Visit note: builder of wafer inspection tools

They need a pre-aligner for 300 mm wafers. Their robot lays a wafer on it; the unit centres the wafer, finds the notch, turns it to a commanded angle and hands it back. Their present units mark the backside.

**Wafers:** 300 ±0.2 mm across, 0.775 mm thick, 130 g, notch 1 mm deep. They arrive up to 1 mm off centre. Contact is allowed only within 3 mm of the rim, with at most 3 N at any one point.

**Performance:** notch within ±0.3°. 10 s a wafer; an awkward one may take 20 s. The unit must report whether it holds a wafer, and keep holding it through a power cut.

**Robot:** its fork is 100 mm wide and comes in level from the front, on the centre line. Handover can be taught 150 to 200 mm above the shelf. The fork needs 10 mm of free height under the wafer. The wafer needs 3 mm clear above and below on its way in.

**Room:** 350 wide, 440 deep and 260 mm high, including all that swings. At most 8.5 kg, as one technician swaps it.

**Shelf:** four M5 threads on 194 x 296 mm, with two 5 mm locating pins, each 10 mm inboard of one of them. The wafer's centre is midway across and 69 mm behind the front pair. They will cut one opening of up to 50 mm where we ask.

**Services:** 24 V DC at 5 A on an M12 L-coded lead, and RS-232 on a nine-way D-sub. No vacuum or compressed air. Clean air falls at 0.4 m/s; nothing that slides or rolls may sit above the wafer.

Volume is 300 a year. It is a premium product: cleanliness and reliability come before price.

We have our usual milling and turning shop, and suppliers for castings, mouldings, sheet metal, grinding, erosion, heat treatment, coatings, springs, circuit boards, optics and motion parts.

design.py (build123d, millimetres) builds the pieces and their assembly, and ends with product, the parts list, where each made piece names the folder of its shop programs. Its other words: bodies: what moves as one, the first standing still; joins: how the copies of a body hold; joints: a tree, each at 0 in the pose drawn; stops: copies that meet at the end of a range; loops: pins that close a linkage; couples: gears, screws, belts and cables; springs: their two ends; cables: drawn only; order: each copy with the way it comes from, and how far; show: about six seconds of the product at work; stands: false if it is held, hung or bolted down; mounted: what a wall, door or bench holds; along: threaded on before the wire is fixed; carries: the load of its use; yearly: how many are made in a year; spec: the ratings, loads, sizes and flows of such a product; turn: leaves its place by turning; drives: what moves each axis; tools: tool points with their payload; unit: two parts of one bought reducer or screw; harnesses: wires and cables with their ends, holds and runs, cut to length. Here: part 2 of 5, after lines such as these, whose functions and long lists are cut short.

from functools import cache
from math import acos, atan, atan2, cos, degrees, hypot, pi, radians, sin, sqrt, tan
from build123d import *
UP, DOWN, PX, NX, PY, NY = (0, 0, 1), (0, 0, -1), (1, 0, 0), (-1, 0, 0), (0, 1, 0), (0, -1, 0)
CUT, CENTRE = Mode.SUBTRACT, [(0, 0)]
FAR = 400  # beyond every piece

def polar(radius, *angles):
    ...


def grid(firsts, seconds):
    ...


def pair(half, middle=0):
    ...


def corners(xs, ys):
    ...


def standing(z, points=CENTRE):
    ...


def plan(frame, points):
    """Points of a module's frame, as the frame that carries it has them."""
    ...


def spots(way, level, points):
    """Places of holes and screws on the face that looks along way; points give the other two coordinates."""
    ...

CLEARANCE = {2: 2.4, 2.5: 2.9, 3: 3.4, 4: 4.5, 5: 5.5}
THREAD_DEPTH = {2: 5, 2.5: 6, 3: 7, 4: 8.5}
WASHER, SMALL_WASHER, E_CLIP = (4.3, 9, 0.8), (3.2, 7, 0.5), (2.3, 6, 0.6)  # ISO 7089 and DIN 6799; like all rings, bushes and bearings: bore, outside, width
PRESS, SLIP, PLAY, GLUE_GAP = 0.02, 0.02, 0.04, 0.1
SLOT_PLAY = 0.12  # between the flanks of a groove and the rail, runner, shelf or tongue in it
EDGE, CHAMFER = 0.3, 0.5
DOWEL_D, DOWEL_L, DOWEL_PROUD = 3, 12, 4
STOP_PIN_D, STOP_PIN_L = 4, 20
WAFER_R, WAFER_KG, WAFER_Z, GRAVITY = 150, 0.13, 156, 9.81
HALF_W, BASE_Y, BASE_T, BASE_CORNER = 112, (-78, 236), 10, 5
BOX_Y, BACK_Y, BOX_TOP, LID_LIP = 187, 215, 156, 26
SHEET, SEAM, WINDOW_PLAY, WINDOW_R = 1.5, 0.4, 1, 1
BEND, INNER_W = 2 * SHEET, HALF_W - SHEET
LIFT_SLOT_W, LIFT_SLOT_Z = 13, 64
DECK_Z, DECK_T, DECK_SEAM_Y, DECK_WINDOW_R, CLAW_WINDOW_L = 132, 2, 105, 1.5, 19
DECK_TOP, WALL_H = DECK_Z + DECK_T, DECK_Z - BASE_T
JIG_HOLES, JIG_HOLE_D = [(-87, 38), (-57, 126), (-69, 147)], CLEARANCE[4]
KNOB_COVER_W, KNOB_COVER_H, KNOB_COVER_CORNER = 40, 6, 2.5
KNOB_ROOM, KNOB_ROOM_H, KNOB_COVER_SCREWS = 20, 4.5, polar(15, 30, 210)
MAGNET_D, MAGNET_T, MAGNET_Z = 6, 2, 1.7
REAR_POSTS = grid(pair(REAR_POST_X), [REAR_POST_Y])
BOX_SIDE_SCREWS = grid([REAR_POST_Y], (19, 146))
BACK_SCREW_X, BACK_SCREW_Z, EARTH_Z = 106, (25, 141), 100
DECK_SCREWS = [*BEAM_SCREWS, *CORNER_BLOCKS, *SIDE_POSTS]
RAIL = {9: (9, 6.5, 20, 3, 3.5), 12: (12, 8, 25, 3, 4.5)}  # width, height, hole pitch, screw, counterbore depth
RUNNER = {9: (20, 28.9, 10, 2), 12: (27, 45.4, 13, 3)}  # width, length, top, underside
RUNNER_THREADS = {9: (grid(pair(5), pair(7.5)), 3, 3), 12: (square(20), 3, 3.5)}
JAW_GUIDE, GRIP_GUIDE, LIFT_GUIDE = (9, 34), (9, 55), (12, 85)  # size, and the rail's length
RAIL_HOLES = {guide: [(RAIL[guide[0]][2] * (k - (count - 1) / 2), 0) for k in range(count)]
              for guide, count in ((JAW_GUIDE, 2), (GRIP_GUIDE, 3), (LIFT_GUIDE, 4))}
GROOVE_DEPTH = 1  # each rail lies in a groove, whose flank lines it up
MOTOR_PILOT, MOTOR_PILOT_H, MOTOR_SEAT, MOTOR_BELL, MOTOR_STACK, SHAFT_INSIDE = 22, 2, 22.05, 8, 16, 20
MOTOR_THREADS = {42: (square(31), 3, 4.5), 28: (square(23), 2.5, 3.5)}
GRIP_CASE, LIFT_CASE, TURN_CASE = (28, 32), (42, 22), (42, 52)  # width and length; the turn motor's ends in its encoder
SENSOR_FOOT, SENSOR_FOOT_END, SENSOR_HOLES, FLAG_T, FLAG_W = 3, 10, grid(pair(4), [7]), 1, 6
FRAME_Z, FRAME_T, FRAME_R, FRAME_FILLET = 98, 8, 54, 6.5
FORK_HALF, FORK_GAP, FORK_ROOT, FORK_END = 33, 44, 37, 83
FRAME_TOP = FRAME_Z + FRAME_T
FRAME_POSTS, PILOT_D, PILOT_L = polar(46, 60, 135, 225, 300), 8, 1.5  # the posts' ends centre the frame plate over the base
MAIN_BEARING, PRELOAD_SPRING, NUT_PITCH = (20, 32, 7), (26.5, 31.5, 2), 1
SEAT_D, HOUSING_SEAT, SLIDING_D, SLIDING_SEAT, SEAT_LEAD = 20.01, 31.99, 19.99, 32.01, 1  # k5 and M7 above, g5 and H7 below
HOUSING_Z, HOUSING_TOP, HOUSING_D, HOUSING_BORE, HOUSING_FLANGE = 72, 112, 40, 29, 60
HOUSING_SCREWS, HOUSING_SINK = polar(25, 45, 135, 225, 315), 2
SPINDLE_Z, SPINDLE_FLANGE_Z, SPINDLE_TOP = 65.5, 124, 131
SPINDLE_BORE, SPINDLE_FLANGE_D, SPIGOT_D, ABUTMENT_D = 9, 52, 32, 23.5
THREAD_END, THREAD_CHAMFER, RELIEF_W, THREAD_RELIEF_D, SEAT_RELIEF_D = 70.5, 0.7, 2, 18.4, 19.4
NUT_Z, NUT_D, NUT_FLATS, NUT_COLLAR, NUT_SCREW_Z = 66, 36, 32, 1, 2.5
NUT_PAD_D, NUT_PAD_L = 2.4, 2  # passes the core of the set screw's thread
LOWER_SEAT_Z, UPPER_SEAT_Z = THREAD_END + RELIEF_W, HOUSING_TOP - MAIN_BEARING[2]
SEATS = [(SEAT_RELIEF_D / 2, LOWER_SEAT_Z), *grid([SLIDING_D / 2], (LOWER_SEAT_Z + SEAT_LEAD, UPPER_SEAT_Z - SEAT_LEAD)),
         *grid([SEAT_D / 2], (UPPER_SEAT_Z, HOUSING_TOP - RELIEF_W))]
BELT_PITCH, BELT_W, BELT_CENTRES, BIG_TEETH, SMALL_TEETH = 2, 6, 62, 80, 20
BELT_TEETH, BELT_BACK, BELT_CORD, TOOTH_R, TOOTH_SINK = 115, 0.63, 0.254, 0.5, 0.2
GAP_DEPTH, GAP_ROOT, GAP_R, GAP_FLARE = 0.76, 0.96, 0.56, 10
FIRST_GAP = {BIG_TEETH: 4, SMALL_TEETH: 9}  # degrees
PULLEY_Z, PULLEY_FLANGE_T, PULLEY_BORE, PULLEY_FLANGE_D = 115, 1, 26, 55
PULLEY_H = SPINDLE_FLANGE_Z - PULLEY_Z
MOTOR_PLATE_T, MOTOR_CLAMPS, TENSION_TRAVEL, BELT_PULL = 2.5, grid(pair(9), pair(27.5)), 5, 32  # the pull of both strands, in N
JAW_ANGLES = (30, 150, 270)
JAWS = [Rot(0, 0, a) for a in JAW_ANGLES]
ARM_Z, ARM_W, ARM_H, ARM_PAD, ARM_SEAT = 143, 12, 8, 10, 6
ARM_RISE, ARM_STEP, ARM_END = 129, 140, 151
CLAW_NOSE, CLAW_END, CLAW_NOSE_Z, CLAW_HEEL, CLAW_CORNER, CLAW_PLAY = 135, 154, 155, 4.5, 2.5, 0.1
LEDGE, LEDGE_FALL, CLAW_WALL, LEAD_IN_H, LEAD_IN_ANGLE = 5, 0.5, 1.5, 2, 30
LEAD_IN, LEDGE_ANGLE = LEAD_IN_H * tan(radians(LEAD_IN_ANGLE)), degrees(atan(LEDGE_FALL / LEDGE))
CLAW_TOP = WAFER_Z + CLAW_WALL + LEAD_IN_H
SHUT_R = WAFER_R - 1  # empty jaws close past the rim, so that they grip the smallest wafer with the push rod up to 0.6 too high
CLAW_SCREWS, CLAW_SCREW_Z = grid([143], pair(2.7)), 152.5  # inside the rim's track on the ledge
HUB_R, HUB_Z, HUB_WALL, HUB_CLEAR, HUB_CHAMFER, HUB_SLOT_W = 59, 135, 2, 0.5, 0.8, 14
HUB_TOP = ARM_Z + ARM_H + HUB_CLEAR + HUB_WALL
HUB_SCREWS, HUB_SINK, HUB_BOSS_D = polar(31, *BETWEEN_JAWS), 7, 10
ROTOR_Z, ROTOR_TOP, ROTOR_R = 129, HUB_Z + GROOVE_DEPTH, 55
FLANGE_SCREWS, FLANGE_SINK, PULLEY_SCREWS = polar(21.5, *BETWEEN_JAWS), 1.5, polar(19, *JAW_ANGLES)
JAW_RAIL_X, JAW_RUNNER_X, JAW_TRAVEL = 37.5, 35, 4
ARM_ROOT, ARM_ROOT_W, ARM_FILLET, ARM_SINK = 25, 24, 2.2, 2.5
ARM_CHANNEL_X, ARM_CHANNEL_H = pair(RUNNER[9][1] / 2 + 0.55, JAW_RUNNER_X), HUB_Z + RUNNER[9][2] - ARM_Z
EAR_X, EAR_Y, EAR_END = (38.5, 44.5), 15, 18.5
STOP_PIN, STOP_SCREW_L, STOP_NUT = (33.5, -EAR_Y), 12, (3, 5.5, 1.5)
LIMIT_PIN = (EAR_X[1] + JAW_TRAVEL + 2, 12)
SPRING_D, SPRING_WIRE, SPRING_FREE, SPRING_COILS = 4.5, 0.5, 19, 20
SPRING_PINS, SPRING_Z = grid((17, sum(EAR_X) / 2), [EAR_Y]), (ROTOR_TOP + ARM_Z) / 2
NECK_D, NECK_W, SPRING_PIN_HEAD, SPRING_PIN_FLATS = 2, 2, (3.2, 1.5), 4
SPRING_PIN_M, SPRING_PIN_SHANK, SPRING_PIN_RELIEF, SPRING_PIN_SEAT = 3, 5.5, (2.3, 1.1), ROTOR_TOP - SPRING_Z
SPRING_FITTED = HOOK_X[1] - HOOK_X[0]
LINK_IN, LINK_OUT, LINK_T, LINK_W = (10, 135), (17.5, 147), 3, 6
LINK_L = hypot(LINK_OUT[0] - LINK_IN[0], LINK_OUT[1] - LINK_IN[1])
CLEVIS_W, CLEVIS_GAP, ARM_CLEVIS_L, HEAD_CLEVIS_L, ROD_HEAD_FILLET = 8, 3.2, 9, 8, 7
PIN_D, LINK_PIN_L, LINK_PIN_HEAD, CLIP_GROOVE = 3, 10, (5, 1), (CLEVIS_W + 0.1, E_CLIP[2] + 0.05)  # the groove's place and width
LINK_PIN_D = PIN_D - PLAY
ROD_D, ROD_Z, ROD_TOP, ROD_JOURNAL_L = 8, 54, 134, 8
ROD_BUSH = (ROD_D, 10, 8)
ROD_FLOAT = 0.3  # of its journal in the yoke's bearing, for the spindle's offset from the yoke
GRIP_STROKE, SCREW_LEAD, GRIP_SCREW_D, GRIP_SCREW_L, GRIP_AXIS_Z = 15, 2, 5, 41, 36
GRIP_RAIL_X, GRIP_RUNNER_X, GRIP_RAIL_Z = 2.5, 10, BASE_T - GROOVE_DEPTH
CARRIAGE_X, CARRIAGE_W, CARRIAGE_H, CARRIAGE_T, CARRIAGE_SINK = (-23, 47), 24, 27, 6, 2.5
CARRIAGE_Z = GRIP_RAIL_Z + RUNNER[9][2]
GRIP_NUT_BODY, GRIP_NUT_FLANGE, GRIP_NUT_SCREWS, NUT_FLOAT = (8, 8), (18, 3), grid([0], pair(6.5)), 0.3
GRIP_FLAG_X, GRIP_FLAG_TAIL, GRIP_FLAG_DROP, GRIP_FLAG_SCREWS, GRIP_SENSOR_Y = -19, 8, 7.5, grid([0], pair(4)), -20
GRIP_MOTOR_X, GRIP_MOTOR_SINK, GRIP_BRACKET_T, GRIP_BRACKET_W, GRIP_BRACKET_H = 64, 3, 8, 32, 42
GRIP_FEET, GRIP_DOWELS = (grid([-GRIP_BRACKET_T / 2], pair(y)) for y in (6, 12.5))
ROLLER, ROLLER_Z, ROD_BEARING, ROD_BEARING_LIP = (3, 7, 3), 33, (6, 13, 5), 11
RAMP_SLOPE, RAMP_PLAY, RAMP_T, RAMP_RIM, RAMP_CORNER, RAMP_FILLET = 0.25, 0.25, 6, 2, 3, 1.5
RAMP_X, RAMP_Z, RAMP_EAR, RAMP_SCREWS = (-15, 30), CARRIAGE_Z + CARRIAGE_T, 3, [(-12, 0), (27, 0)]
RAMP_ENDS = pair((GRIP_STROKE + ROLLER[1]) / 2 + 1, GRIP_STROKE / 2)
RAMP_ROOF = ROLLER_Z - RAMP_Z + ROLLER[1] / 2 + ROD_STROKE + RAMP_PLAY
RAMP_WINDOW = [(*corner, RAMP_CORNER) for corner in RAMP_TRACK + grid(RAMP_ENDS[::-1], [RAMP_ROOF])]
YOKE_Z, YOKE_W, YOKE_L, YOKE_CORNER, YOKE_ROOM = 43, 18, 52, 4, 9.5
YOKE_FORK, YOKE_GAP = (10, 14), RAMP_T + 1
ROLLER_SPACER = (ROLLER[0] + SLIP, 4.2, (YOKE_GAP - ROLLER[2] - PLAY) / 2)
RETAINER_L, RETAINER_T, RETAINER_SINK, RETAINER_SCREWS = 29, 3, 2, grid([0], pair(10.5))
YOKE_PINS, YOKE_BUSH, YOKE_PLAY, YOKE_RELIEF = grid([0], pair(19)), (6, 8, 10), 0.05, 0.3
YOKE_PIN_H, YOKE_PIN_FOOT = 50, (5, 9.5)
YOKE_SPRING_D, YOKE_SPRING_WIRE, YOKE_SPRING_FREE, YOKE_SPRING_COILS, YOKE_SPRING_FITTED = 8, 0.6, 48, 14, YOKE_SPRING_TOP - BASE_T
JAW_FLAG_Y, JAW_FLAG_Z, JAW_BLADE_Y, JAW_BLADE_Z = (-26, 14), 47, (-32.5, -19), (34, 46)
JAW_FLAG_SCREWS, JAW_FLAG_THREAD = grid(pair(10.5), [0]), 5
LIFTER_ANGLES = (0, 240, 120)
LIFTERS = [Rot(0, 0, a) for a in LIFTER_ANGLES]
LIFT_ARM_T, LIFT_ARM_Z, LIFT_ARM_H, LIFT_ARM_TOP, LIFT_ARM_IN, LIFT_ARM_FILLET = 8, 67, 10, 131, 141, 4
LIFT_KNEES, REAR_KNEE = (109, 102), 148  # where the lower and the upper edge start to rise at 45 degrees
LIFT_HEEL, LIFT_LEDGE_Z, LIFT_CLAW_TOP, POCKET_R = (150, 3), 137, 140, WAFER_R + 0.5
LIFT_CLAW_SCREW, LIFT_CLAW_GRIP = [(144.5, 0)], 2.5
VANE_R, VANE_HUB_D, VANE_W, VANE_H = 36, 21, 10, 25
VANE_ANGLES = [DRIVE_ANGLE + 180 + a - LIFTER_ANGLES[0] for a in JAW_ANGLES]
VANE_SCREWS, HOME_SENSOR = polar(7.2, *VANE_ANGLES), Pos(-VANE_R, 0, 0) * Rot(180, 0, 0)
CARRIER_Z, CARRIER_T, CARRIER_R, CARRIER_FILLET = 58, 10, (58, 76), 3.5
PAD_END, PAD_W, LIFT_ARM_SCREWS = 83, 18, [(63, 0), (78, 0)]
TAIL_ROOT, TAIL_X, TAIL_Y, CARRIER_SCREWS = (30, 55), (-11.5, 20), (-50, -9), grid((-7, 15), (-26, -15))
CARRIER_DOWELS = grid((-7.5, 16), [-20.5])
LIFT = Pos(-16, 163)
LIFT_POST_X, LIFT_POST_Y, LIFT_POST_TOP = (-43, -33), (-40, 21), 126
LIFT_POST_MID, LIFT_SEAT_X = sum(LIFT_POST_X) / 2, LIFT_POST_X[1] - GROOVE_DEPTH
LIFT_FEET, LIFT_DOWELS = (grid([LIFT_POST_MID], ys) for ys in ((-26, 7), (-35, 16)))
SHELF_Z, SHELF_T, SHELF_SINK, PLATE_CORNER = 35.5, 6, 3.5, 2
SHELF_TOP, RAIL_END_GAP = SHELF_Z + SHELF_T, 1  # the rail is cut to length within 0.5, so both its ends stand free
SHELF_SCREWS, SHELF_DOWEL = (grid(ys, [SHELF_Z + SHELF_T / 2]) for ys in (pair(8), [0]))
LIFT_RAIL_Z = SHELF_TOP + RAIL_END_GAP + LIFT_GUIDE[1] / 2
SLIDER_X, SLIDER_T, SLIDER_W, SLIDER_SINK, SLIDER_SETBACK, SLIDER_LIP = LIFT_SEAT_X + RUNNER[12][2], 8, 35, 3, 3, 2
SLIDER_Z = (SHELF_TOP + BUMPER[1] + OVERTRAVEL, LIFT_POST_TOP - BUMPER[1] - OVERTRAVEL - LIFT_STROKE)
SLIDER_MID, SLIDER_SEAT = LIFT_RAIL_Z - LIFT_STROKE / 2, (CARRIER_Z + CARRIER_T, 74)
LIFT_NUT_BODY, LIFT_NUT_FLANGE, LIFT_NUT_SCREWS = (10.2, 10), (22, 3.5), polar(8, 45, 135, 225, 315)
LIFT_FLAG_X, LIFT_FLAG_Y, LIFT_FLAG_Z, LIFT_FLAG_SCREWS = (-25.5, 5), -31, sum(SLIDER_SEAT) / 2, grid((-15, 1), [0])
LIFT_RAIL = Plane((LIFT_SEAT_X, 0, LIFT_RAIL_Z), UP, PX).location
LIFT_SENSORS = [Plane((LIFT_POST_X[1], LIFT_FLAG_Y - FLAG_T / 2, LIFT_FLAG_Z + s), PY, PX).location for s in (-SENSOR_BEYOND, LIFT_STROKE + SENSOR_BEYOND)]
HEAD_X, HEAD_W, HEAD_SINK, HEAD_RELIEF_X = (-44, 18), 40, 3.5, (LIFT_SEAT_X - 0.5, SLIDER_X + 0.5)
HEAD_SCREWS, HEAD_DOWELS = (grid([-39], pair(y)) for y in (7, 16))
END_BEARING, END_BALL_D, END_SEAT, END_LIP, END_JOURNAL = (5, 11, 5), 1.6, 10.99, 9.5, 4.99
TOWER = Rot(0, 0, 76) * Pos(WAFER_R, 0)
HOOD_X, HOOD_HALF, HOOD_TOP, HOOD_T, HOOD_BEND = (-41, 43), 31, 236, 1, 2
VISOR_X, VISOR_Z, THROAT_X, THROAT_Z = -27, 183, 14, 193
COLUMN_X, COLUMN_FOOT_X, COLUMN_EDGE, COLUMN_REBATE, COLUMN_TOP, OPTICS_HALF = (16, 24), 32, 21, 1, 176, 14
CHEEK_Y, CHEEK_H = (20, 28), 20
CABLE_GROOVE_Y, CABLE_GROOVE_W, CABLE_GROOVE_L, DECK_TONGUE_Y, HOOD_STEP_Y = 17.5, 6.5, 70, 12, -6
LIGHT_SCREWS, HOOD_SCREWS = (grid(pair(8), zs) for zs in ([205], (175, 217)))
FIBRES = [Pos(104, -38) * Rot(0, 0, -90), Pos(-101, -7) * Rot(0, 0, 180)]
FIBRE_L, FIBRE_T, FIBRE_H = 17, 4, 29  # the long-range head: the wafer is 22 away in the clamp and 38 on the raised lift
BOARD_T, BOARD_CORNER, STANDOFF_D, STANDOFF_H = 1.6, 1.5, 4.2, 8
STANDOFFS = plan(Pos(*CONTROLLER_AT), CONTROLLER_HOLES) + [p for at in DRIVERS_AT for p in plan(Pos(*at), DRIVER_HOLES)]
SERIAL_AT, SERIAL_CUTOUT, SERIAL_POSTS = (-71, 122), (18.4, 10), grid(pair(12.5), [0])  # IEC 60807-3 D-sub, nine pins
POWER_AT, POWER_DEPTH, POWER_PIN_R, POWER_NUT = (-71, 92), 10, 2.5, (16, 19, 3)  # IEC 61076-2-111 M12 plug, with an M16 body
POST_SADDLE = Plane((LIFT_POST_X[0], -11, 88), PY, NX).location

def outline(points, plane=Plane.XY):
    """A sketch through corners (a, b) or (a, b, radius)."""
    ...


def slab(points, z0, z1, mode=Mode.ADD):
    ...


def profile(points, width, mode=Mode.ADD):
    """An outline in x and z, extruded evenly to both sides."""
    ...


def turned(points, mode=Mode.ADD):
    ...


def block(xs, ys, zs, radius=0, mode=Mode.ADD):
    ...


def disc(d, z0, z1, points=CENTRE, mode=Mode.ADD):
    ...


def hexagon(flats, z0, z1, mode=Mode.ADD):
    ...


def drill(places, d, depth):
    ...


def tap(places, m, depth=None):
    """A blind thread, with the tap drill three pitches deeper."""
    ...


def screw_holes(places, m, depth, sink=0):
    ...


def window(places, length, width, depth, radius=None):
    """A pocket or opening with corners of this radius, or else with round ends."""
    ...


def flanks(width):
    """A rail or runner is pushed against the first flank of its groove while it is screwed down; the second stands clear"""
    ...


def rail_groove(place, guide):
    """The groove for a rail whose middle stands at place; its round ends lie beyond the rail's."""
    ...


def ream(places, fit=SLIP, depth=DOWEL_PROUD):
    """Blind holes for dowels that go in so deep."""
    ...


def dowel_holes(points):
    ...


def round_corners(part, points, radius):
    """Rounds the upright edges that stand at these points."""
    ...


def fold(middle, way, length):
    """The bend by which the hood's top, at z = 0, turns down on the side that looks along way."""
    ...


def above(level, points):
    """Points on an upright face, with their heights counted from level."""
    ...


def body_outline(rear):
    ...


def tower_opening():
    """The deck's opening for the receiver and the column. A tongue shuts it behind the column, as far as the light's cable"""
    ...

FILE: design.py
def deck(region):
    """The part of the deck that lies within region."""
    slab(body_outline(BOX_Y - SEAM), 0, DECK_T)
    disc(2 * (ROTOR_R + WINDOW_PLAY), 0, DECK_T, mode=CUT)  # the hub cap overhangs this gap as a labyrinth
    slab(plan(TOWER, tower_opening()), 0, DECK_T, CUT)
    window([LIFTERS[2] * Pos((LIFT_ARM_IN + CLAW_END) / 2, 0, DECK_T)], CLAW_WINDOW_L, LIFT_SLOT_W, DECK_T, DECK_WINDOW_R)
    window([f * Pos(0, 0, DECK_T) for f in FIBRES], FIBRE_L + WINDOW_PLAY, FIBRE_T + WINDOW_PLAY, DECK_T, DECK_WINDOW_R)
    drill(spots(UP, DECK_T, JIG_HOLES), JIG_HOLE_D, DECK_T)
    drill([LIFT * Pos(0, 0, DECK_T)], KNOB_ROOM, DECK_T)
    screw_holes(spots(UP, DECK_T, plan(LIFT, KNOB_COVER_SCREWS)), 3, DECK_T)
    screw_holes(spots(UP, DECK_T, DECK_SCREWS), 3, DECK_T)
    slab(region, 0, DECK_T, Mode.INTERSECT)


def front_deck(side):
    with BuildPart() as part:
        deck(corners((side * SEAM / 2, side * FAR), (-FAR, DECK_SEAM_Y - SEAM / 2)))
    return part.part


def rear_deck(side):
    """The rear plates part within the sensor's opening, so that they come off round the column."""
    right = -OPTICS_HALF - side * SEAM / 2
    with BuildPart() as part:
        deck(corners(pair(FAR), (DECK_SEAM_Y + SEAM / 2, FAR)))
        parting = [(-FAR, right), (COLUMN_X[0], right), (COLUMN_X[0], CHEEK_Y[0]), (FAR, CHEEK_Y[0])]
        slab(plan(TOWER, [*parting, (FAR, -side * FAR), (-FAR, -side * FAR)]), 0, DECK_T, Mode.INTERSECT)
    return part.part


def make_left_front_deck():
    return front_deck(-1)


def make_right_front_deck():
    return front_deck(1)


def make_left_rear_deck():
    return rear_deck(-1)


def make_right_rear_deck():
    return rear_deck(1)


def make_knob_cover():
    with BuildPart() as part:
        block(pair(KNOB_COVER_W / 2), pair(KNOB_COVER_W / 2), (0, KNOB_COVER_H))
        chamfer(part.edges().filter_by(Axis.Z), KNOB_COVER_CORNER)
        disc(KNOB_ROOM, 0, KNOB_ROOM_H, mode=CUT)
        drill(spots(DOWN, 0, KNOB_COVER_SCREWS), MAGNET_D + GLUE_GAP, MAGNET_Z + MAGNET_T)
    return part.part


def make_rear_lid():
    """The rear box's top and front lip; the origin is the middle of its top front edge."""
    depth, half = BACK_Y - BOX_Y, INNER_W - SEAM
    section = [(0, -LID_LIP), (SHEET, -LID_LIP), (SHEET, -SHEET, BEND - SHEET), (depth, -SHEET), (depth, 0), (0, 0, BEND)]
    with BuildPart() as part:
        extrude(outline(section, Plane.YZ.offset(-half)), 2 * half, dir=PX)
        screw_holes(spots(UP, 0, plan(Pos(0, -BOX_Y), REAR_POSTS)), 3, SHEET)
    return part.part


def make_rear_side():
    depth, height = BACK_Y - BOX_Y, BOX_TOP - BASE_T
    with BuildPart() as part:
        slab([(0, 0), (depth, 0), (depth, height, WINDOW_R), (0, height, BEND)], 0, SHEET)
        screw_holes(spots(UP, SHEET, plan(Pos(-BOX_Y, -BASE_T), BOX_SIDE_SCREWS)), 3, SHEET)
    return part.part


def make_back_panel():
    with BuildPart() as part:
        block(pair(INNER_W - SEAM), (BASE_T + SEAM, BOX_TOP - SHEET - SEAM), (0, SHEET), SHEET)
        screw_holes(spots(UP, SHEET, grid(pair(BACK_SCREW_X), BACK_SCREW_Z) + plan(Pos(*SERIAL_AT), SERIAL_POSTS)), 3, SHEET)
        screw_holes(spots(UP, SHEET, [(BACK_SCREW_X, EARTH_Z)]), 4, SHEET)
        drill(spots(UP, SHEET, STANDOFFS), STANDOFF_D, SHEET)
        window([Pos(*SERIAL_AT, SHEET)], *SERIAL_CUTOUT, SHEET, PLATE_CORNER)  # nine-pin D-sub plug, mounted from inside
        drill(spots(UP, SHEET, [POWER_AT]), POWER_NUT[0] + 0.2, SHEET)  # M12 connector with an M16 body
    return part.part


def make_sensor_hood():
    """A top with three flanges; the left wall folds off the back one. The origin is where the light beam's line meets the top."""
    (front, back), flat, inside = HOOD_X, HOOD_HALF - HOOD_BEND, HOOD_HALF - HOOD_T
    foot, relief = DECK_TOP + SEAM - HOOD_TOP, -HOOD_BEND - HOOD_T / 2
    butt = inside - SEAM / 2  # the edges that no fold rounds are butt seams
    top = (front + HOOD_BEND, back - HOOD_BEND)
    left_fold = [(back, 0), (back, HOOD_HALF, HOOD_BEND), (0, HOOD_HALF), (0, inside), (back - HOOD_T, inside, HOOD_T), (back - HOOD_T, 0)]
    throat = [(-FAR, 0), (THROAT_X, 0), (THROAT_X, THROAT_Z, WINDOW_R), (VISOR_X, THROAT_Z, WINDOW_R), (VISOR_X, VISOR_Z, WINDOW_R), (-FAR, VISOR_Z)]
    with BuildPart() as part:
        block(top, (-flat, butt), (-HOOD_T, 0))
        fold(((front + back) / 2, -flat), NY, top[1] - top[0])
        block(top, (-HOOD_HALF, -inside), (relief, -HOOD_BEND))
        block(HOOD_X, (-HOOD_HALF, -inside), (foot, relief))
        for side, x, left in zip((-1, 1), HOOD_X, (butt, flat)):
            wall = sorted((x, x - side * HOOD_T))
            fold((x - side * HOOD_BEND, 0), (side, 0, 0), 2 * flat)
            block(wall, pair(flat), (relief, -HOOD_BEND))
            block(wall, (-butt, left), (foot, relief))
        slab(left_fold, foot, relief)
        extrude(outline([(front, foot), (top[1], foot), (top[1], 0), (front, 0, HOOD_BEND)], Plane.XZ.offset(-inside)), HOOD_T, dir=PY)
        profile(above(HOOD_TOP, throat), FAR, CUT)
        block((COLUMN_FOOT_X + WINDOW_PLAY, back), (HOOD_STEP_Y, HOOD_HALF), (foot, BOX_TOP + SEAM - HOOD_TOP), mode=CUT)  # over the rear box
        screw_holes(spots(PX, back, above(HOOD_TOP, HOOD_SCREWS)), 3, HOOD_T)
    return part.part


# ---------------------------------------------------------------- spindle and belt drive

def make_frame_plate():
    with BuildPart() as part:
        with BuildSketch() as shape:
            Circle(FRAME_R)
            Rectangle(FORK_END, 2 * FORK_HALF, align=(Align.MIN, Align.CENTER))
            fillet(shape.vertices().filter_by(lambda v: v.X > 0), FRAME_FILLET)
        extrude(amount=FRAME_T)
        block((FORK_ROOT, FAR), pair(FORK_GAP / 2), (0, FRAME_T), FRAME_FILLET, CUT)
        disc(HOUSING_D, 0, FRAME_T, mode=CUT)
        screw_holes(spots(UP, FRAME_T, FRAME_POSTS), 4, FRAME_T)
        drill(spots(DOWN, 0, FRAME_POSTS), PILOT_D, PILOT_L + EDGE)
        screw_holes(spots(DOWN, 0, HOUSING_SCREWS), 4, FRAME_T, HOUSING_SINK)
        drill(spots(UP, FRAME_T, plan(Pos(BELT_CENTRES, 0), MOTOR_CLAMPS)), 4, FRAME_T)
        drill(spots(DOWN, 0, plan(HOME_SENSOR, SENSOR_HOLES)), 2.5, FRAME_T)
    return part.part


def make_bearing_housing():
    """A 6804 seat at each end; the lower one is deeper by the wave spring."""
    seat, bore, body, rim = HOUSING_SEAT / 2, HOUSING_BORE / 2, (HOUSING_D - PLAY) / 2, HOUSING_FLANGE / 2
    width, height, flange = MAIN_BEARING[2], HOUSING_TOP - HOUSING_Z, FRAME_TOP - HOUSING_Z
    sliding, depth = SLIDING_SEAT / 2, width + PRELOAD_SPRING[2]
    with BuildPart() as part:
        turned([(sliding, 0), (body, 0), (body, flange), (rim, flange), (rim, height), (seat, height),
                (seat, height - width), (bore, height - width), (bore, depth), (sliding, depth)])
        ends = part.edges().filter_by(GeomType.CIRCLE).group_by(Axis.Z)
        chamfer(ends[0] + ends[-1], CHAMFER)
        drill(spots(UP, height, HOUSING_SCREWS), 4, height - flange)
    return part.part


def make_spindle():
    """Hollow, with M20 x 1 at its foot, two 6804 seats, the pulley's seat, and a flange with a spigot for the rotary base."""
    thread, shoulder, rim = MAIN_BEARING[0] / 2, ABUTMENT_D / 2, SPINDLE_FLANGE_D / 2
    pulley, spigot, length = (PULLEY_BORE - PLAY) / 2, (SPIGOT_D - PLAY) / 2, SPINDLE_TOP - SPINDLE_Z
    with BuildPart() as part:
        turned(above(SPINDLE_Z, [
            (0, SPINDLE_Z), (thread - THREAD_CHAMFER, SPINDLE_Z), (thread, SPINDLE_Z + THREAD_CHAMFER), (thread, THREAD_END),
            *grid([THREAD_RELIEF_D / 2], (THREAD_END, LOWER_SEAT_Z)), *SEATS, *grid([SEAT_RELIEF_D / 2], (HOUSING_TOP - RELIEF_W, HOUSING_TOP)),
            (shoulder, HOUSING_TOP), (shoulder, PULLEY_Z - 2 * CHAMFER), (pulley, PULLEY_Z), (pulley, SPINDLE_FLANGE_Z),
            (rim - EDGE, SPINDLE_FLANGE_Z), (rim, SPINDLE_FLANGE_Z + EDGE), (rim, ROTOR_Z - EDGE), (rim - EDGE, ROTOR_Z),
            (spigot, ROTOR_Z), (spigot, SPINDLE_TOP - CHAMFER), (spigot - CHAMFER, SPINDLE_TOP), (0, SPINDLE_TOP)]))
        disc(SPINDLE_BORE, 0, length, mode=CUT)
        drill(spots(DOWN, 0, CENTRE) + spots(UP, length, CENTRE), *ROD_BUSH[1:])
        drill(spots(UP, ROTOR_Z - SPINDLE_Z, FLANGE_SCREWS), 4, ROTOR_Z - SPINDLE_FLANGE_Z)
        drill(spots(UP, ROTOR_Z - SPINDLE_Z, PULLEY_SCREWS), 3, ROTOR_Z - SPINDLE_FLANGE_Z)
        tap(spots(DOWN, 0, VANE_SCREWS), 2)
    return part.part


def tube(bore, outside, length):
    with BuildPart() as part:
        disc(outside, 0, length)
        disc(bore, 0, length, mode=CUT)
    return part.part


def make_bearing_spacer():
    """Stands between the inner rings."""
    return tube(MAIN_BEARING[0] + 0.1, ABUTMENT_D, HOUSING_TOP - HOUSING_Z - 2 * MAIN_BEARING[2])


def make_locknut():
    thread, collar, rim, height = MAIN_BEARING[0] / 2, ABUTMENT_D / 2, NUT_D / 2, HOUSING_Z - NUT_Z
    with BuildPart() as part:
        turned([(thread, 0), (rim - CHAMFER, 0), (rim, CHAMFER), *grid((rim, collar), [height - NUT_COLLAR]), (collar, height), (thread, height)])
        block(pair(FAR), pair(NUT_FLATS / 2), (0, height), mode=Mode.INTERSECT)
        drill(spots(PY, NUT_FLATS / 2, [(0, NUT_SCREW_Z)]), 3, NUT_FLATS / 2)
    return part.part


def make_locknut_pad():
    """The set screw presses it into the spindle's thread, which it locks without bruising."""
    with BuildPart() as part:
        disc(NUT_PAD_D, 0, NUT_PAD_L)
        chamfer(part.edges().sort_by(Axis.Z)[-1], EDGE)
    return part.part


def make_home_vane():
    inner, outer = pair(FLAG_T / 2, VANE_R)
    with BuildPart() as blade:
        profile([(0, -FLAG_T), (outer, -FLAG_T, 2 * FLAG_T), (outer, VANE_H), (inner, VANE_H), (inner, 0, FLAG_T), (0, 0)], VANE_W)
    with BuildPart() as part:
        disc(VANE_HUB_D, -FLAG_T, 0)
        with PolarLocations(0, len(VANE_ANGLES), VANE_ANGLES[0]):
            add(blade.part)
        disc(SPINDLE_BORE, -FLAG_T, 0, mode=CUT)
        screw_holes(spots(UP, 0, VANE_SCREWS), 2, FLAG_T)
    return part.part


def tip_radius(teeth):
    return teeth * BELT_PITCH / 2 / pi - BELT_CORD


def tooth_gap(teeth):
    """The corners of a 2GT gap on the x axis, from its root out to the belt's cord."""
    root, cord = tip_radius(teeth) - GAP_DEPTH, tip_radius(teeth) + BELT_CORD
    mouth = GAP_ROOT / 2 + (cord - root) * tan(radians(GAP_FLARE))
    return [(root, -GAP_ROOT / 2, GAP_R), (cord, -mouth), (cord, mouth), (root, GAP_ROOT / 2, GAP_R)]


def toothed_rim(teeth, z0, z1):
    gap = outline(tooth_gap(teeth))
    with BuildSketch(Plane.XY.offset(z0)) as rim:
        Circle(tip_radius(teeth))
        with PolarLocations(0, teeth, FIRST_GAP[teeth]):
            add(gap, mode=CUT)
    extrude(rim.sketch, z1 - z0, dir=UP)


def make_spindle_pulley():
    height = PULLEY_H - PULLEY_FLANGE_T
    with BuildPart() as part:
        toothed_rim(BIG_TEETH, 0, height)
        disc(PULLEY_BORE, 0, height, mode=CUT)
        chamfer(part.edges(Select.LAST).filter_by(GeomType.CIRCLE), CHAMFER)
        screw_holes(spots(UP, height, PULLEY_SCREWS), 3, height)
    return part.part


def make_pulley_flange():
    """Lies under the spindle pulley, and keeps the belt from sinking."""
    with BuildPart() as part:
        disc(PULLEY_FLANGE_D, 0, PULLEY_FLANGE_T)
        disc(PULLEY_BORE + SEAM, 0, PULLEY_FLANGE_T, mode=CUT)
        screw_holes(spots(UP, PULLEY_FLANGE_T, PULLEY_SCREWS), 3, PULLEY_FLANGE_T)
    return part.part


def make_motor_plate():
    """Takes a NEMA 17 face, and slides in its slots to tension the belt."""
    with BuildPart() as part:
        block(pair(TURN_CASE[0] / 2), pair(FORK_HALF), (0, MOTOR_PLATE_T), 2 * MOTOR_PLATE_T)
        disc(MOTOR_PILOT + 0.3, 0, MOTOR_PLATE_T, mode=CUT)
        screw_holes(spots(UP, MOTOR_PLATE_T, MOTOR_THREADS[42][0]), 3, MOTOR_PLATE_T)
        window(standing(MOTOR_PLATE_T, MOTOR_CLAMPS), CLEARANCE[4] + TENSION_TRAVEL, CLEARANCE[4], MOTOR_PLATE_T)
    return part.part


# ---------------------------------------------------------------- hub and clamp

def make_rotary_base():
    thick = ROTOR_TOP - ROTOR_Z
    with BuildPart() as part:
        disc(2 * ROTOR_R, 0, thick)
        chamfer(part.edges().filter_by(GeomType.CIRCLE), EDGE)
        disc(SPIGOT_D, 0, thick, mode=CUT)
        screw_holes(spots(UP, thick, FLANGE_SCREWS), 4, thick, FLANGE_SINK)
        drill(spots(UP, thick, HUB_SCREWS), 3, thick)
        for jaw in JAWS:
            rail_groove(jaw * Pos(JAW_RAIL_X, 0, HUB_Z - ROTOR_Z), JAW_GUIDE)
            drill(spots(UP, thick, plan(jaw * Pos(JAW_RAIL_X, 0), RAIL_HOLES[JAW_GUIDE])), 3, thick)
            drill(spots(UP, thick, plan(jaw, [STOP_PIN])), STOP_PIN_D - PRESS, thick)
            drill(spots(UP, thick, plan(jaw, [LIMIT_PIN])), PIN_D - PRESS, thick)
            drill(spots(UP, thick, plan(jaw, SPRING_PINS[:1])), SPRING_PIN_M, thick)
    return part.part


def make_hub_cap():
    height = HUB_TOP - HUB_Z
    ceiling, inside = height - HUB_WALL, HUB_R - HUB_WALL
    with BuildPart() as part:
        turned([(0, ceiling), (inside, ceiling), (inside, HUB_CLEAR), (HUB_R, HUB_CLEAR),
                (HUB_R, height - HUB_CHAMFER), (HUB_R - HUB_CHAMFER, height), (0, height)])
        disc(HUB_BOSS_D, ROTOR_TOP - HUB_Z, ceiling, HUB_SCREWS)
        screw_holes(spots(UP, height, HUB_SCREWS), 3, height, HUB_SINK)
        with PolarLocations(HUB_R, len(JAWS), JAW_ANGLES[0]):
            Box(4 * HUB_WALL, HUB_SLOT_W, ceiling, align=(Align.CENTER, Align.CENTER, Align.MIN), mode=CUT)
    return part.part


def make_clamp_arm():
    nose = LINK_OUT[0] - LINK_W / 2
    inside_corners = [*grid([ARM_ROOT], pair(CLEVIS_W / 2)), *grid(EAR_X[:1], pair(ARM_ROOT_W / 2)), *grid(EAR_X[1:], pair(ARM_W / 2))]
    with BuildPart() as part:
        profile([(ARM_ROOT, 0), (ARM_END, 0), (ARM_END, ARM_SEAT), (ARM_STEP, ARM_SEAT), (ARM_STEP, ARM_PAD),
                 (ARM_RISE + ARM_PAD - ARM_H, ARM_PAD), (ARM_RISE, ARM_H), (ARM_ROOT, ARM_H)], ARM_W)
        drill(spots(UP, ARM_SEAT, CLAW_SCREWS), 2, ARM_SEAT)
        # The root under the cap: a channel that lines it up on its runner, ears for spring and stop screw, and the link's clevis
        block((ARM_ROOT, EAR_X[1]), pair(ARM_ROOT_W / 2), (0, ARM_H))
        block(EAR_X, pair(EAR_END), (0, ARM_H))
        block((nose, ARM_ROOT), pair(CLEVIS_W / 2), (0, ARM_H))
        round_corners(part, inside_corners, ARM_FILLET)
        block(ARM_CHANNEL_X, flanks(RUNNER[9][0]), (0, ARM_CHANNEL_H), mode=CUT)
        window([Pos(nose, 0, ARM_H)], 2 * ARM_CLEVIS_L, CLEVIS_GAP, ARM_H)
        drill(spots(PY, CLEVIS_W / 2, above(ARM_Z, [LINK_OUT])), PIN_D, CLEVIS_W)
        screw_holes(spots(UP, ARM_H, plan(Pos(JAW_RUNNER_X, 0), RUNNER_THREADS[9][0])), 3, ARM_H, ARM_SINK)
        drill(spots(UP, ARM_H, SPRING_PINS[1:]), SPRING_PIN_M, ARM_H)
        drill(spots(PX, EAR_X[1], [(-EAR_Y, ARM_H / 2)]), 3, EAR_X[1] - EAR_X[0])
    return part.part


def make_clamp_claw():
    """A sloping ledge under the rim of a 300 mm wafer, a wall that pushes its edge, and a lead-in above."""
    pad, seat, step = ARM_Z + ARM_PAD + CLAW_PLAY, ARM_Z + ARM_SEAT, ARM_STEP + CLAW_PLAY
    with BuildPart() as part:
        profile(above(ARM_Z, [
            (CLAW_NOSE, pad), (step, pad), (step, seat), (ARM_END, seat), (ARM_END, seat - CLAW_HEEL), (CLAW_END, seat - CLAW_HEEL),
            (CLAW_END, CLAW_TOP), (SHUT_R + LEAD_IN, CLAW_TOP), (SHUT_R, WAFER_Z + CLAW_WALL), (SHUT_R, WAFER_Z),
            (SHUT_R - LEDGE, WAFER_Z - LEDGE_FALL), (SHUT_R - LEDGE, CLAW_NOSE_Z), (CLAW_NOSE, CLAW_NOSE_Z)]), ARM_W)
        block((0, CLAW_END), pair(ARM_W / 2), (0, CLAW_TOP - ARM_Z), CLAW_CORNER, Mode.INTERSECT)
        screw_holes(spots(UP, CLAW_TOP - ARM_Z, CLAW_SCREWS), 2, CLAW_TOP - seat, CLAW_TOP - CLAW_SCREW_Z)
    return part.part


def make_link():  # runs dry on its hardened pins
    with BuildPart() as part:
        with BuildSketch(Plane.XY.offset(-LINK_T / 2)):
            with Locations((LINK_L / 2, 0)):
                SlotCenterToCenter(LINK_L, LINK_W)
        extrude(amount=LINK_T)
        drill(spots(UP, LINK_T / 2, [(0, 0), (LINK_L, 0)]), PIN_D, LINK_T)
    return part.part


def make_link_pin():  # grooved for a DIN 6799 clip of 2.3
    (head, head_h), (groove, width), shank = LINK_PIN_HEAD, CLIP_GROOVE, LINK_PIN_D / 2
    with BuildPart() as part:
        turned([(0, head_h), (head / 2, head_h), (head / 2, 0), (shank, 0), (shank, EDGE - LINK_PIN_L), (shank - EDGE, -LINK_PIN_L), (0, -LINK_PIN_L)])
        turned(corners((E_CLIP[0] / 2, head), (-groove - width, -groove)), CUT)
    return part.part


def make_spring_pin():  # screws in by its hexagon; the origin is in the neck that the spring hooks into
    (head, head_h), (relief, relief_w), shank = SPRING_PIN_HEAD, SPRING_PIN_RELIEF, SPRING_PIN_M / 2
    neck, end = pair(NECK_W / 2), SPRING_PIN_SEAT - SPRING_PIN_SHANK
    with BuildPart() as part:
        turned([(0, end), (shank - EDGE, end), (shank, end + EDGE), *grid((shank, relief / 2), [SPRING_PIN_SEAT - relief_w]),
                *grid((relief / 2, 0), [SPRING_PIN_SEAT])])
        hexagon(SPRING_PIN_FLATS, SPRING_PIN_SEAT, neck[0])
        disc(NECK_D, *neck)
        disc(head, neck[1], neck[1] + head_h)
    return part.part


def make_jaw_spring():  # an extension spring, whose hooks lie in the plane of x and z
    return tube(SPRING_D - 2 * SPRING_WIRE, SPRING_D, SPRING_FITTED)


def make_rod_head():  # the origin is at the height of its pins
    half, reach = LINK_W / 2, LINK_IN[0] + LINK_W / 2
    with BuildPart() as part:
        with PolarLocations(0, len(JAWS)) as lugs:
            Box(reach, CLEVIS_W, LINK_W, align=(Align.MIN, Align.CENTER, Align.CENTER))
        round_corners(part, polar(CLEVIS_W / 2 / sin(pi / 3), 60, 180, 300), ROD_HEAD_FILLET)
        for lug in lugs.local_locations:
            window([lug * Pos(reach, 0, half)], 2 * HEAD_CLEVIS_L, CLEVIS_GAP, LINK_W)
            drill([lug * p for p in spots(PY, CLEVIS_W / 2, [(LINK_IN[0], 0)])], PIN_D, CLEVIS_W)
        disc(ROD_D, -half, ROD_TOP - LINK_IN[1], mode=CUT)
        screw_holes(spots(UP, half, CENTRE), 3, LINK_W)
    return part.part


def make_push_rod():
    """Its shoulder, at the origin, only stands on the 686 bearing: the drive can open the jaws, but only the springs can shut them."""
    shank, journal, end, top = (ROD_D - PLAY) / 2, (ROD_BEARING[0] - ROD_FLOAT) / 2, -ROD_JOURNAL_L, ROD_TOP - ROD_Z
    with BuildPart() as part:
        turned([(0, end), (journal - CHAMFER, end), (journal, end + 2 * CHAMFER), (journal, 0),
                (shank, 0), (shank, top - EDGE), (shank - EDGE, top), (0, top)])
        tap(spots(UP, top, CENTRE), 3)
    return part.part


# ---------------------------------------------------------------- grip drive

def make_roller_yoke():
    """Slides on two pins, with the roller below and the push rod's bearing above; the origin is the roller's middle."""
    low, under, top, (fork_l, fork_w) = -ROLLER[1] / 2, YOKE_Z - ROLLER_Z, ROD_Z - ROLLER_Z, YOKE_FORK
    with BuildPart() as part:
        block(pair(YOKE_W / 2), pair(YOKE_L / 2), (under, top), YOKE_CORNER)
        block(pair(fork_l / 2), pair(fork_w / 2), (low, under))
        block(pair(fork_l), pair(YOKE_GAP / 2), (low, under), mode=CUT)
        drill(spots(PY, fork_w / 2, CENTRE), ROLLER[0] - PRESS, fork_w)
        drill(spots(UP, top, CENTRE), *ROD_BEARING[1:])
        drill(spots(UP, top, CENTRE), ROD_BEARING_LIP, YOKE_ROOM)
        drill(spots(UP, top, YOKE_PINS), YOKE_BUSH[1], top - under)
        screw_holes(spots(DOWN, under, RETAINER_SCREWS), 2.5, top - under, RETAINER_SINK)
        tap(spots(PX, YOKE_W / 2, above(ROLLER_Z - JAW_FLAG_Z, JAW_FLAG_SCREWS)), 2.5, JAW_FLAG_THREAD)
    return part.part


def make_roller_spacer():
    """One on each side of the roller's inner ring keeps it in the middle of the fork."""
    return tube(*ROLLER_SPACER)

def yoke_pin(play):
    """Its foot is pressed into the base as far as the shoulder, at the origin."""
    shank, foot, end = (YOKE_BUSH[0] - play) / 2, YOKE_PIN_FOOT[0] / 2, -YOKE_PIN_FOOT[1]
    with BuildPart() as part:
        turned([(0, end), (foot - EDGE, end), (foot, end + 2 * CHAMFER), (foot, 0), (shank, 0),
                (shank, YOKE_PIN_H - 2 * CHAMFER), (shank - CHAMFER, YOKE_PIN_H), (0, YOKE_PIN_H)])
    return part.part


def make_yoke_pin():
    return yoke_pin(YOKE_PLAY)


def make_relieved_yoke_pin():
    return yoke_pin(YOKE_RELIEF)


def make_yoke_spring():
    return tube(YOKE_SPRING_D - 2 * YOKE_SPRING_WIRE, YOKE_SPRING_D, YOKE_SPRING_FITTED)


def make_jaw_flag():
    with BuildPart() as part:
        block(JAW_FLAG_Y, pair(FLAG_W / 2), (0, FLAG_T))
        block(JAW_BLADE_Y, [z - JAW_FLAG_Z for z in JAW_BLADE_Z], (0, FLAG_T))
        fillet(part.edges().filter_by(Axis.Z), CHAMFER)
        screw_holes(spots(UP, FLAG_T, JAW_FLAG_SCREWS), 2.5, FLAG_T)
    return part.part


def make_bearing_retainer():
    with BuildPart() as part:
        block(pair(YOKE_W / 2), pair(RETAINER_L / 2), (0, RETAINER_T), YOKE_CORNER)
        disc(ROD_BEARING_LIP, 0, RETAINER_T, mode=CUT)
        drill(spots(UP, RETAINER_T, RETAINER_SCREWS), 2.5, RETAINER_T)
    return part.part


def make_ramp():
    """A window, whose sloping floor raises the roller; its level roof keeps the yoke on its pins, and lets it follow the jaws."""
    (start, end), (low, high) = RAMP_X, (RAMP_ENDS[0] - RAMP_RIM, RAMP_ENDS[1] + RAMP_RIM)
    back = [(x, RAMP_ROOF + RAMP_RIM, RAMP_CORNER + RAMP_RIM) for x in (high, low)]
    with BuildPart() as part:
        profile([(start, 0), (end, 0), (end, RAMP_EAR), (high, RAMP_EAR, RAMP_FILLET), *back, (low, RAMP_EAR, RAMP_FILLET), (start, RAMP_EAR)], RAMP_T)
        profile(RAMP_WINDOW, RAMP_T, CUT)
        screw_holes(spots(UP, RAMP_EAR, RAMP_SCREWS), 2.5, RAMP_EAR)
    return part.part


def make_ramp_carriage():
    (start, end), axis = CARRIAGE_X, GRIP_AXIS_Z - CARRIAGE_Z
    wall = end - CARRIAGE_T
    with BuildPart() as part:
        profile([(start, 0), (end, 0), (end, CARRIAGE_H), (wall, CARRIAGE_H), (wall, CARRIAGE_T), (start, CARRIAGE_T)], CARRIAGE_W)
        screw_holes(spots(UP, CARRIAGE_T, plan(Pos(GRIP_RUNNER_X, 0), RUNNER_THREADS[9][0])), 3, CARRIAGE_T, CARRIAGE_SINK)
        drill(spots(UP, CARRIAGE_T, RAMP_SCREWS + plan(Pos(GRIP_FLAG_X, 0), GRIP_FLAG_SCREWS)), 2.5, CARRIAGE_T)
        drill(spots(PX, end, [(0, axis)]), GRIP_NUT_BODY[0] + NUT_FLOAT, CARRIAGE_T)
        drill(spots(PX, end, [(y, axis) for _, y in GRIP_NUT_SCREWS]), 2.5, CARRIAGE_T)
    return part.part


def make_grip_bracket():
    """Takes a NEMA 11 face at x = 0."""
    axis = GRIP_AXIS_Z - BASE_T
    with BuildPart() as part:
        block((-GRIP_BRACKET_T, 0), pair(GRIP_BRACKET_W / 2), (0, GRIP_BRACKET_H))
        drill(spots(PX, 0, [(0, axis)]), MOTOR_SEAT, GRIP_BRACKET_T)
        screw_holes(spots(NX, -GRIP_BRACKET_T, plan(Pos(0, axis), MOTOR_THREADS[28][0])), 2.5, GRIP_BRACKET_T, GRIP_MOTOR_SINK)
        tap(spots(DOWN, 0, GRIP_FEET), 4)
        dowel_holes(GRIP_DOWELS)
    return part.part


def make_grip_flag():
    (inner, outer), tail, tip = pair(FLAG_T / 2, -GRIP_SENSOR_Y), -GRIP_FLAG_TAIL, -GRIP_FLAG_DROP
    with BuildPart() as part:
        profile([(tail, 0), (inner, 0, FLAG_T), (inner, tip), (outer, tip), (outer, FLAG_T, 2 * FLAG_T), (tail, FLAG_T)], FLAG_W)
        screw_holes(spots(UP, FLAG_T, plan(Rot(0, 0, 90), GRIP_FLAG_SCREWS)), 2.5, FLAG_T)
    return part.part


# ---------------------------------------------------------------- lift

def lift_arm(knee, inner):
    """An arm from its foot on the carrier to the claw's stepped seat. Its lower edge rises at knee; inner gives the upper edge's corners."""
    top, (heel, drop), root = LIFT_ARM_TOP - LIFT_ARM_Z, LIFT_HEEL, CARRIER_R[0]
    with BuildPart() as part:
        profile([(root, 0), (knee, 0), (CLAW_END, CLAW_END - knee), (CLAW_END, top - drop), (heel, top - drop), (heel, top), (LIFT_ARM_IN, top),
                 *((*corner, LIFT_ARM_FILLET) for corner in inner), (root, LIFT_ARM_H)], LIFT_ARM_T)
        screw_holes(spots(UP, LIFT_ARM_H, LIFT_ARM_SCREWS), 3, LIFT_ARM_H)
        tap(spots(UP, top, LIFT_CLAW_SCREW), 2)
    return part.part


def make_cranked_lift_arm():
    lower, upper = LIFT_KNEES
    return lift_arm(lower, [(LIFT_ARM_IN, LIFT_ARM_H + LIFT_ARM_IN - upper), (upper, LIFT_ARM_H)])


def make_rear_lift_arm():  # square, to pass under the deck beam
    return lift_arm(REAR_KNEE, [(LIFT_ARM_IN, LIFT_ARM_H)])


def make_lift_claw():
    """Three of them make a wafer pocket 301, with a sloping ledge and a flared wall."""
    (heel, drop), ledge, top = LIFT_HEEL, LIFT_LEDGE_Z - LIFT_ARM_TOP, LIFT_CLAW_TOP - LIFT_ARM_TOP
    with BuildPart() as part:
        profile([(LIFT_ARM_IN, 0), (heel, 0), (heel, CLAW_PLAY - drop), (CLAW_END, CLAW_PLAY - drop),
                 (CLAW_END, top - CHAMFER), (CLAW_END - CHAMFER, top), (POCKET_R + LEAD_IN, top), (POCKET_R, top - LEAD_IN_H),
                 (POCKET_R, ledge), (POCKET_R - LEDGE, ledge - LEDGE_FALL), (LIFT_ARM_IN, ledge - LEDGE_FALL)], LIFT_ARM_T)
        screw_holes(spots(UP, top, LIFT_CLAW_SCREW), 2, top, top - LIFT_CLAW_GRIP)
    return part.part


def make_lift_carrier():
    """A C round the spindle, open toward the belt drive, with a tail to the slider."""
    inner, outer = CARRIER_R
    pad, (left_root, *tail) = corners((inner, PAD_END), pair(PAD_W / 2)), corners(TAIL_X, TAIL_Y)
    with BuildPart() as part:
        with BuildSketch() as shape:
            Circle(outer)
            Polygon((0, 0), *polar(FAR, LIFTER_ANGLES[1], LIFTER_ANGLES[0]), align=None, mode=CUT)
            for lifter in LIFTERS[:2]:
                Polygon(*plan(lifter, pad), align=None)
            Polygon(TAIL_ROOT, *plan(LIFT, [*tail, left_root]), *plan(LIFTERS[2], pad[2:]), (0, 0), align=None)
            Circle(inner, mode=CUT)
            fillet(shape.vertices().filter_by(lambda v: hypot(v.X, v.Y) > inner + CARRIER_FILLET), CARRIER_FILLET)
        extrude(amount=CARRIER_T)
        for lifter in LIFTERS:
            slab(plan(lifter, corners((0, FAR), pair((LIFT_ARM_T + 0.1) / 2))), LIFT_ARM_Z - CARRIER_Z, CARRIER_T, CUT)
            drill(spots(UP, CARRIER_T, plan(lifter, LIFT_ARM_SCREWS)), 3, CARRIER_T)
        drill(spots(UP, CARRIER_T, plan(LIFT, CARRIER_SCREWS)), 3, CARRIER_T)
        drill(spots(UP, CARRIER_T, plan(LIFT, CARRIER_DOWELS)), DOWEL_D - PRESS, CARRIER_T)
    return part.part


def make_lift_post():
    own, height, thick = Pos(0, 0, -BASE_T), LIFT_POST_TOP - BASE_T, LIFT_POST_X[1] - LIFT_POST_X[0]
    seat, shelf = (LIFT_SEAT_X, LIFT_POST_X[1]), SHELF_Z - BASE_T
    with BuildPart() as part:
        block(LIFT_POST_X, LIFT_POST_Y, (0, height))
        block(seat, flanks(RAIL[12][0]), (shelf, height), mode=CUT)
        block(seat, LIFT_POST_Y, pair((SHELF_T + SLOT_PLAY) / 2, shelf + SHELF_T / 2), mode=CUT)  # the motor shelf is let in
        tap(spots(DOWN, 0, LIFT_FEET), 4)
        dowel_holes(LIFT_DOWELS)
        drill([own * POST_SADDLE], 3, thick)
        tap(spots(UP, height, HEAD_SCREWS), 3)
        ream(spots(UP, height, HEAD_DOWELS), -PRESS, DOWEL_L - DOWEL_PROUD)
        screw_holes(spots(NX, LIFT_POST_X[0], above(BASE_T, SHELF_SCREWS)), 3, thick)
        drill(spots(NX, LIFT_POST_X[0], above(BASE_T, SHELF_DOWEL)), DOWEL_D - PRESS, thick)
        drill([own * LIFT_RAIL * p for p in spots(UP, 0, RAIL_HOLES[LIFT_GUIDE])], 3, thick)
        drill([own * s * p for s in LIFT_SENSORS for p in spots(UP, 0, SENSOR_HOLES)], 2.5, thick)
    return part.part


def make_motor_shelf():  # takes a NEMA 17 face
    half = LIFT_CASE[0] / 2
    with BuildPart() as part:
        slab([(LIFT_SEAT_X, -half), (half, -half, PLATE_CORNER), (half, half, PLATE_CORNER), (LIFT_SEAT_X, half)], 0, SHELF_T)
        disc(MOTOR_SEAT, 0, SHELF_T, mode=CUT)
        screw_holes(spots(UP, SHELF_T, MOTOR_THREADS[42][0]), 3, SHELF_T, SHELF_SINK)
        tap(spots(NX, LIFT_SEAT_X, above(SHELF_Z, SHELF_SCREWS)), 3, THREAD_DEPTH[3] + GROOVE_DEPTH)
        ream(spots(NX, LIFT_SEAT_X, above(SHELF_Z, SHELF_DOWEL)))
    return part.part


def make_head_plate():  # carries the lift screw's 685 end bearing, the upper bumper and the deck
    thick, relief = DECK_Z - LIFT_POST_TOP, LIFT_RAIL_Z + LIFT_GUIDE[1] / 2 + RAIL_END_GAP - LIFT_POST_TOP
    with BuildPart() as part:
        block(HEAD_X, pair(HEAD_W / 2), (0, thick), PLATE_CORNER)
        block(HEAD_RELIEF_X, pair(HEAD_W), (0, relief), mode=CUT)  # clears the ends of rail and runner
        drill(spots(UP, thick, HEAD_DOWELS), DOWEL_D + SLIP, thick)
        disc(END_LIP, 0, thick, mode=CUT)
        drill(spots(UP, thick, CENTRE), END_SEAT, END_BEARING[2])
        screw_holes(spots(UP, thick, HEAD_SCREWS), 3, thick, HEAD_SINK)
        drill(spots(UP, thick, KNOB_COVER_SCREWS), 3, thick)
    return part.part


def make_lift_slider():
    under, top = (z - SLIDER_MID for z in SLIDER_SEAT)
    face, half, end = SLIDER_X + SLIDER_T, SLIDER_W / 2, TAIL_X[1]
    with BuildPart() as part:
        block((SLIDER_X - SLIDER_LIP, face), pair(half), [z - SLIDER_MID for z in SLIDER_Z])
        block((-FAR, SLIDER_X), flanks(RUNNER[12][0]), pair(FAR), mode=CUT)  # lines it up on the runner
        slab([(SLIDER_X, half), (SLIDER_X, -half), (SLIDER_X - SLIDER_LIP, -half), (SLIDER_X + SLIDER_SETBACK, LIFT_FLAG_Y),
              (end, LIFT_FLAG_Y, PLATE_CORNER), (end, half, PLATE_CORNER)], under, top)
        disc(LIFT_NUT_BODY[0] + NUT_FLOAT, under, top, mode=CUT)
        drill(spots(UP, top, LIFT_NUT_SCREWS), 3, top - under)
        screw_holes(spots(UP, top, CARRIER_SCREWS), 3, top - under)
        drill(spots(UP, top, CARRIER_DOWELS), DOWEL_D + SLIP, top - under)
        screw_holes(spots(PX, face, [(y, z) for z, y in RUNNER_THREADS[12][0]]), 3, SLIDER_T, SLIDER_SINK)
        tap(spots(NY, LIFT_FLAG_Y, above(SLIDER_MID - LIFT_FLAG_Z, LIFT_FLAG_SCREWS)), 2.5)
    return part.part


def make_lift_flag():
    with BuildPart() as part:
        block(LIFT_FLAG_X, pair(FLAG_W / 2), (0, FLAG_T), CHAMFER)
        screw_holes(spots(UP, FLAG_T, LIFT_FLAG_SCREWS), 2.5, FLAG_T)
    return part.part
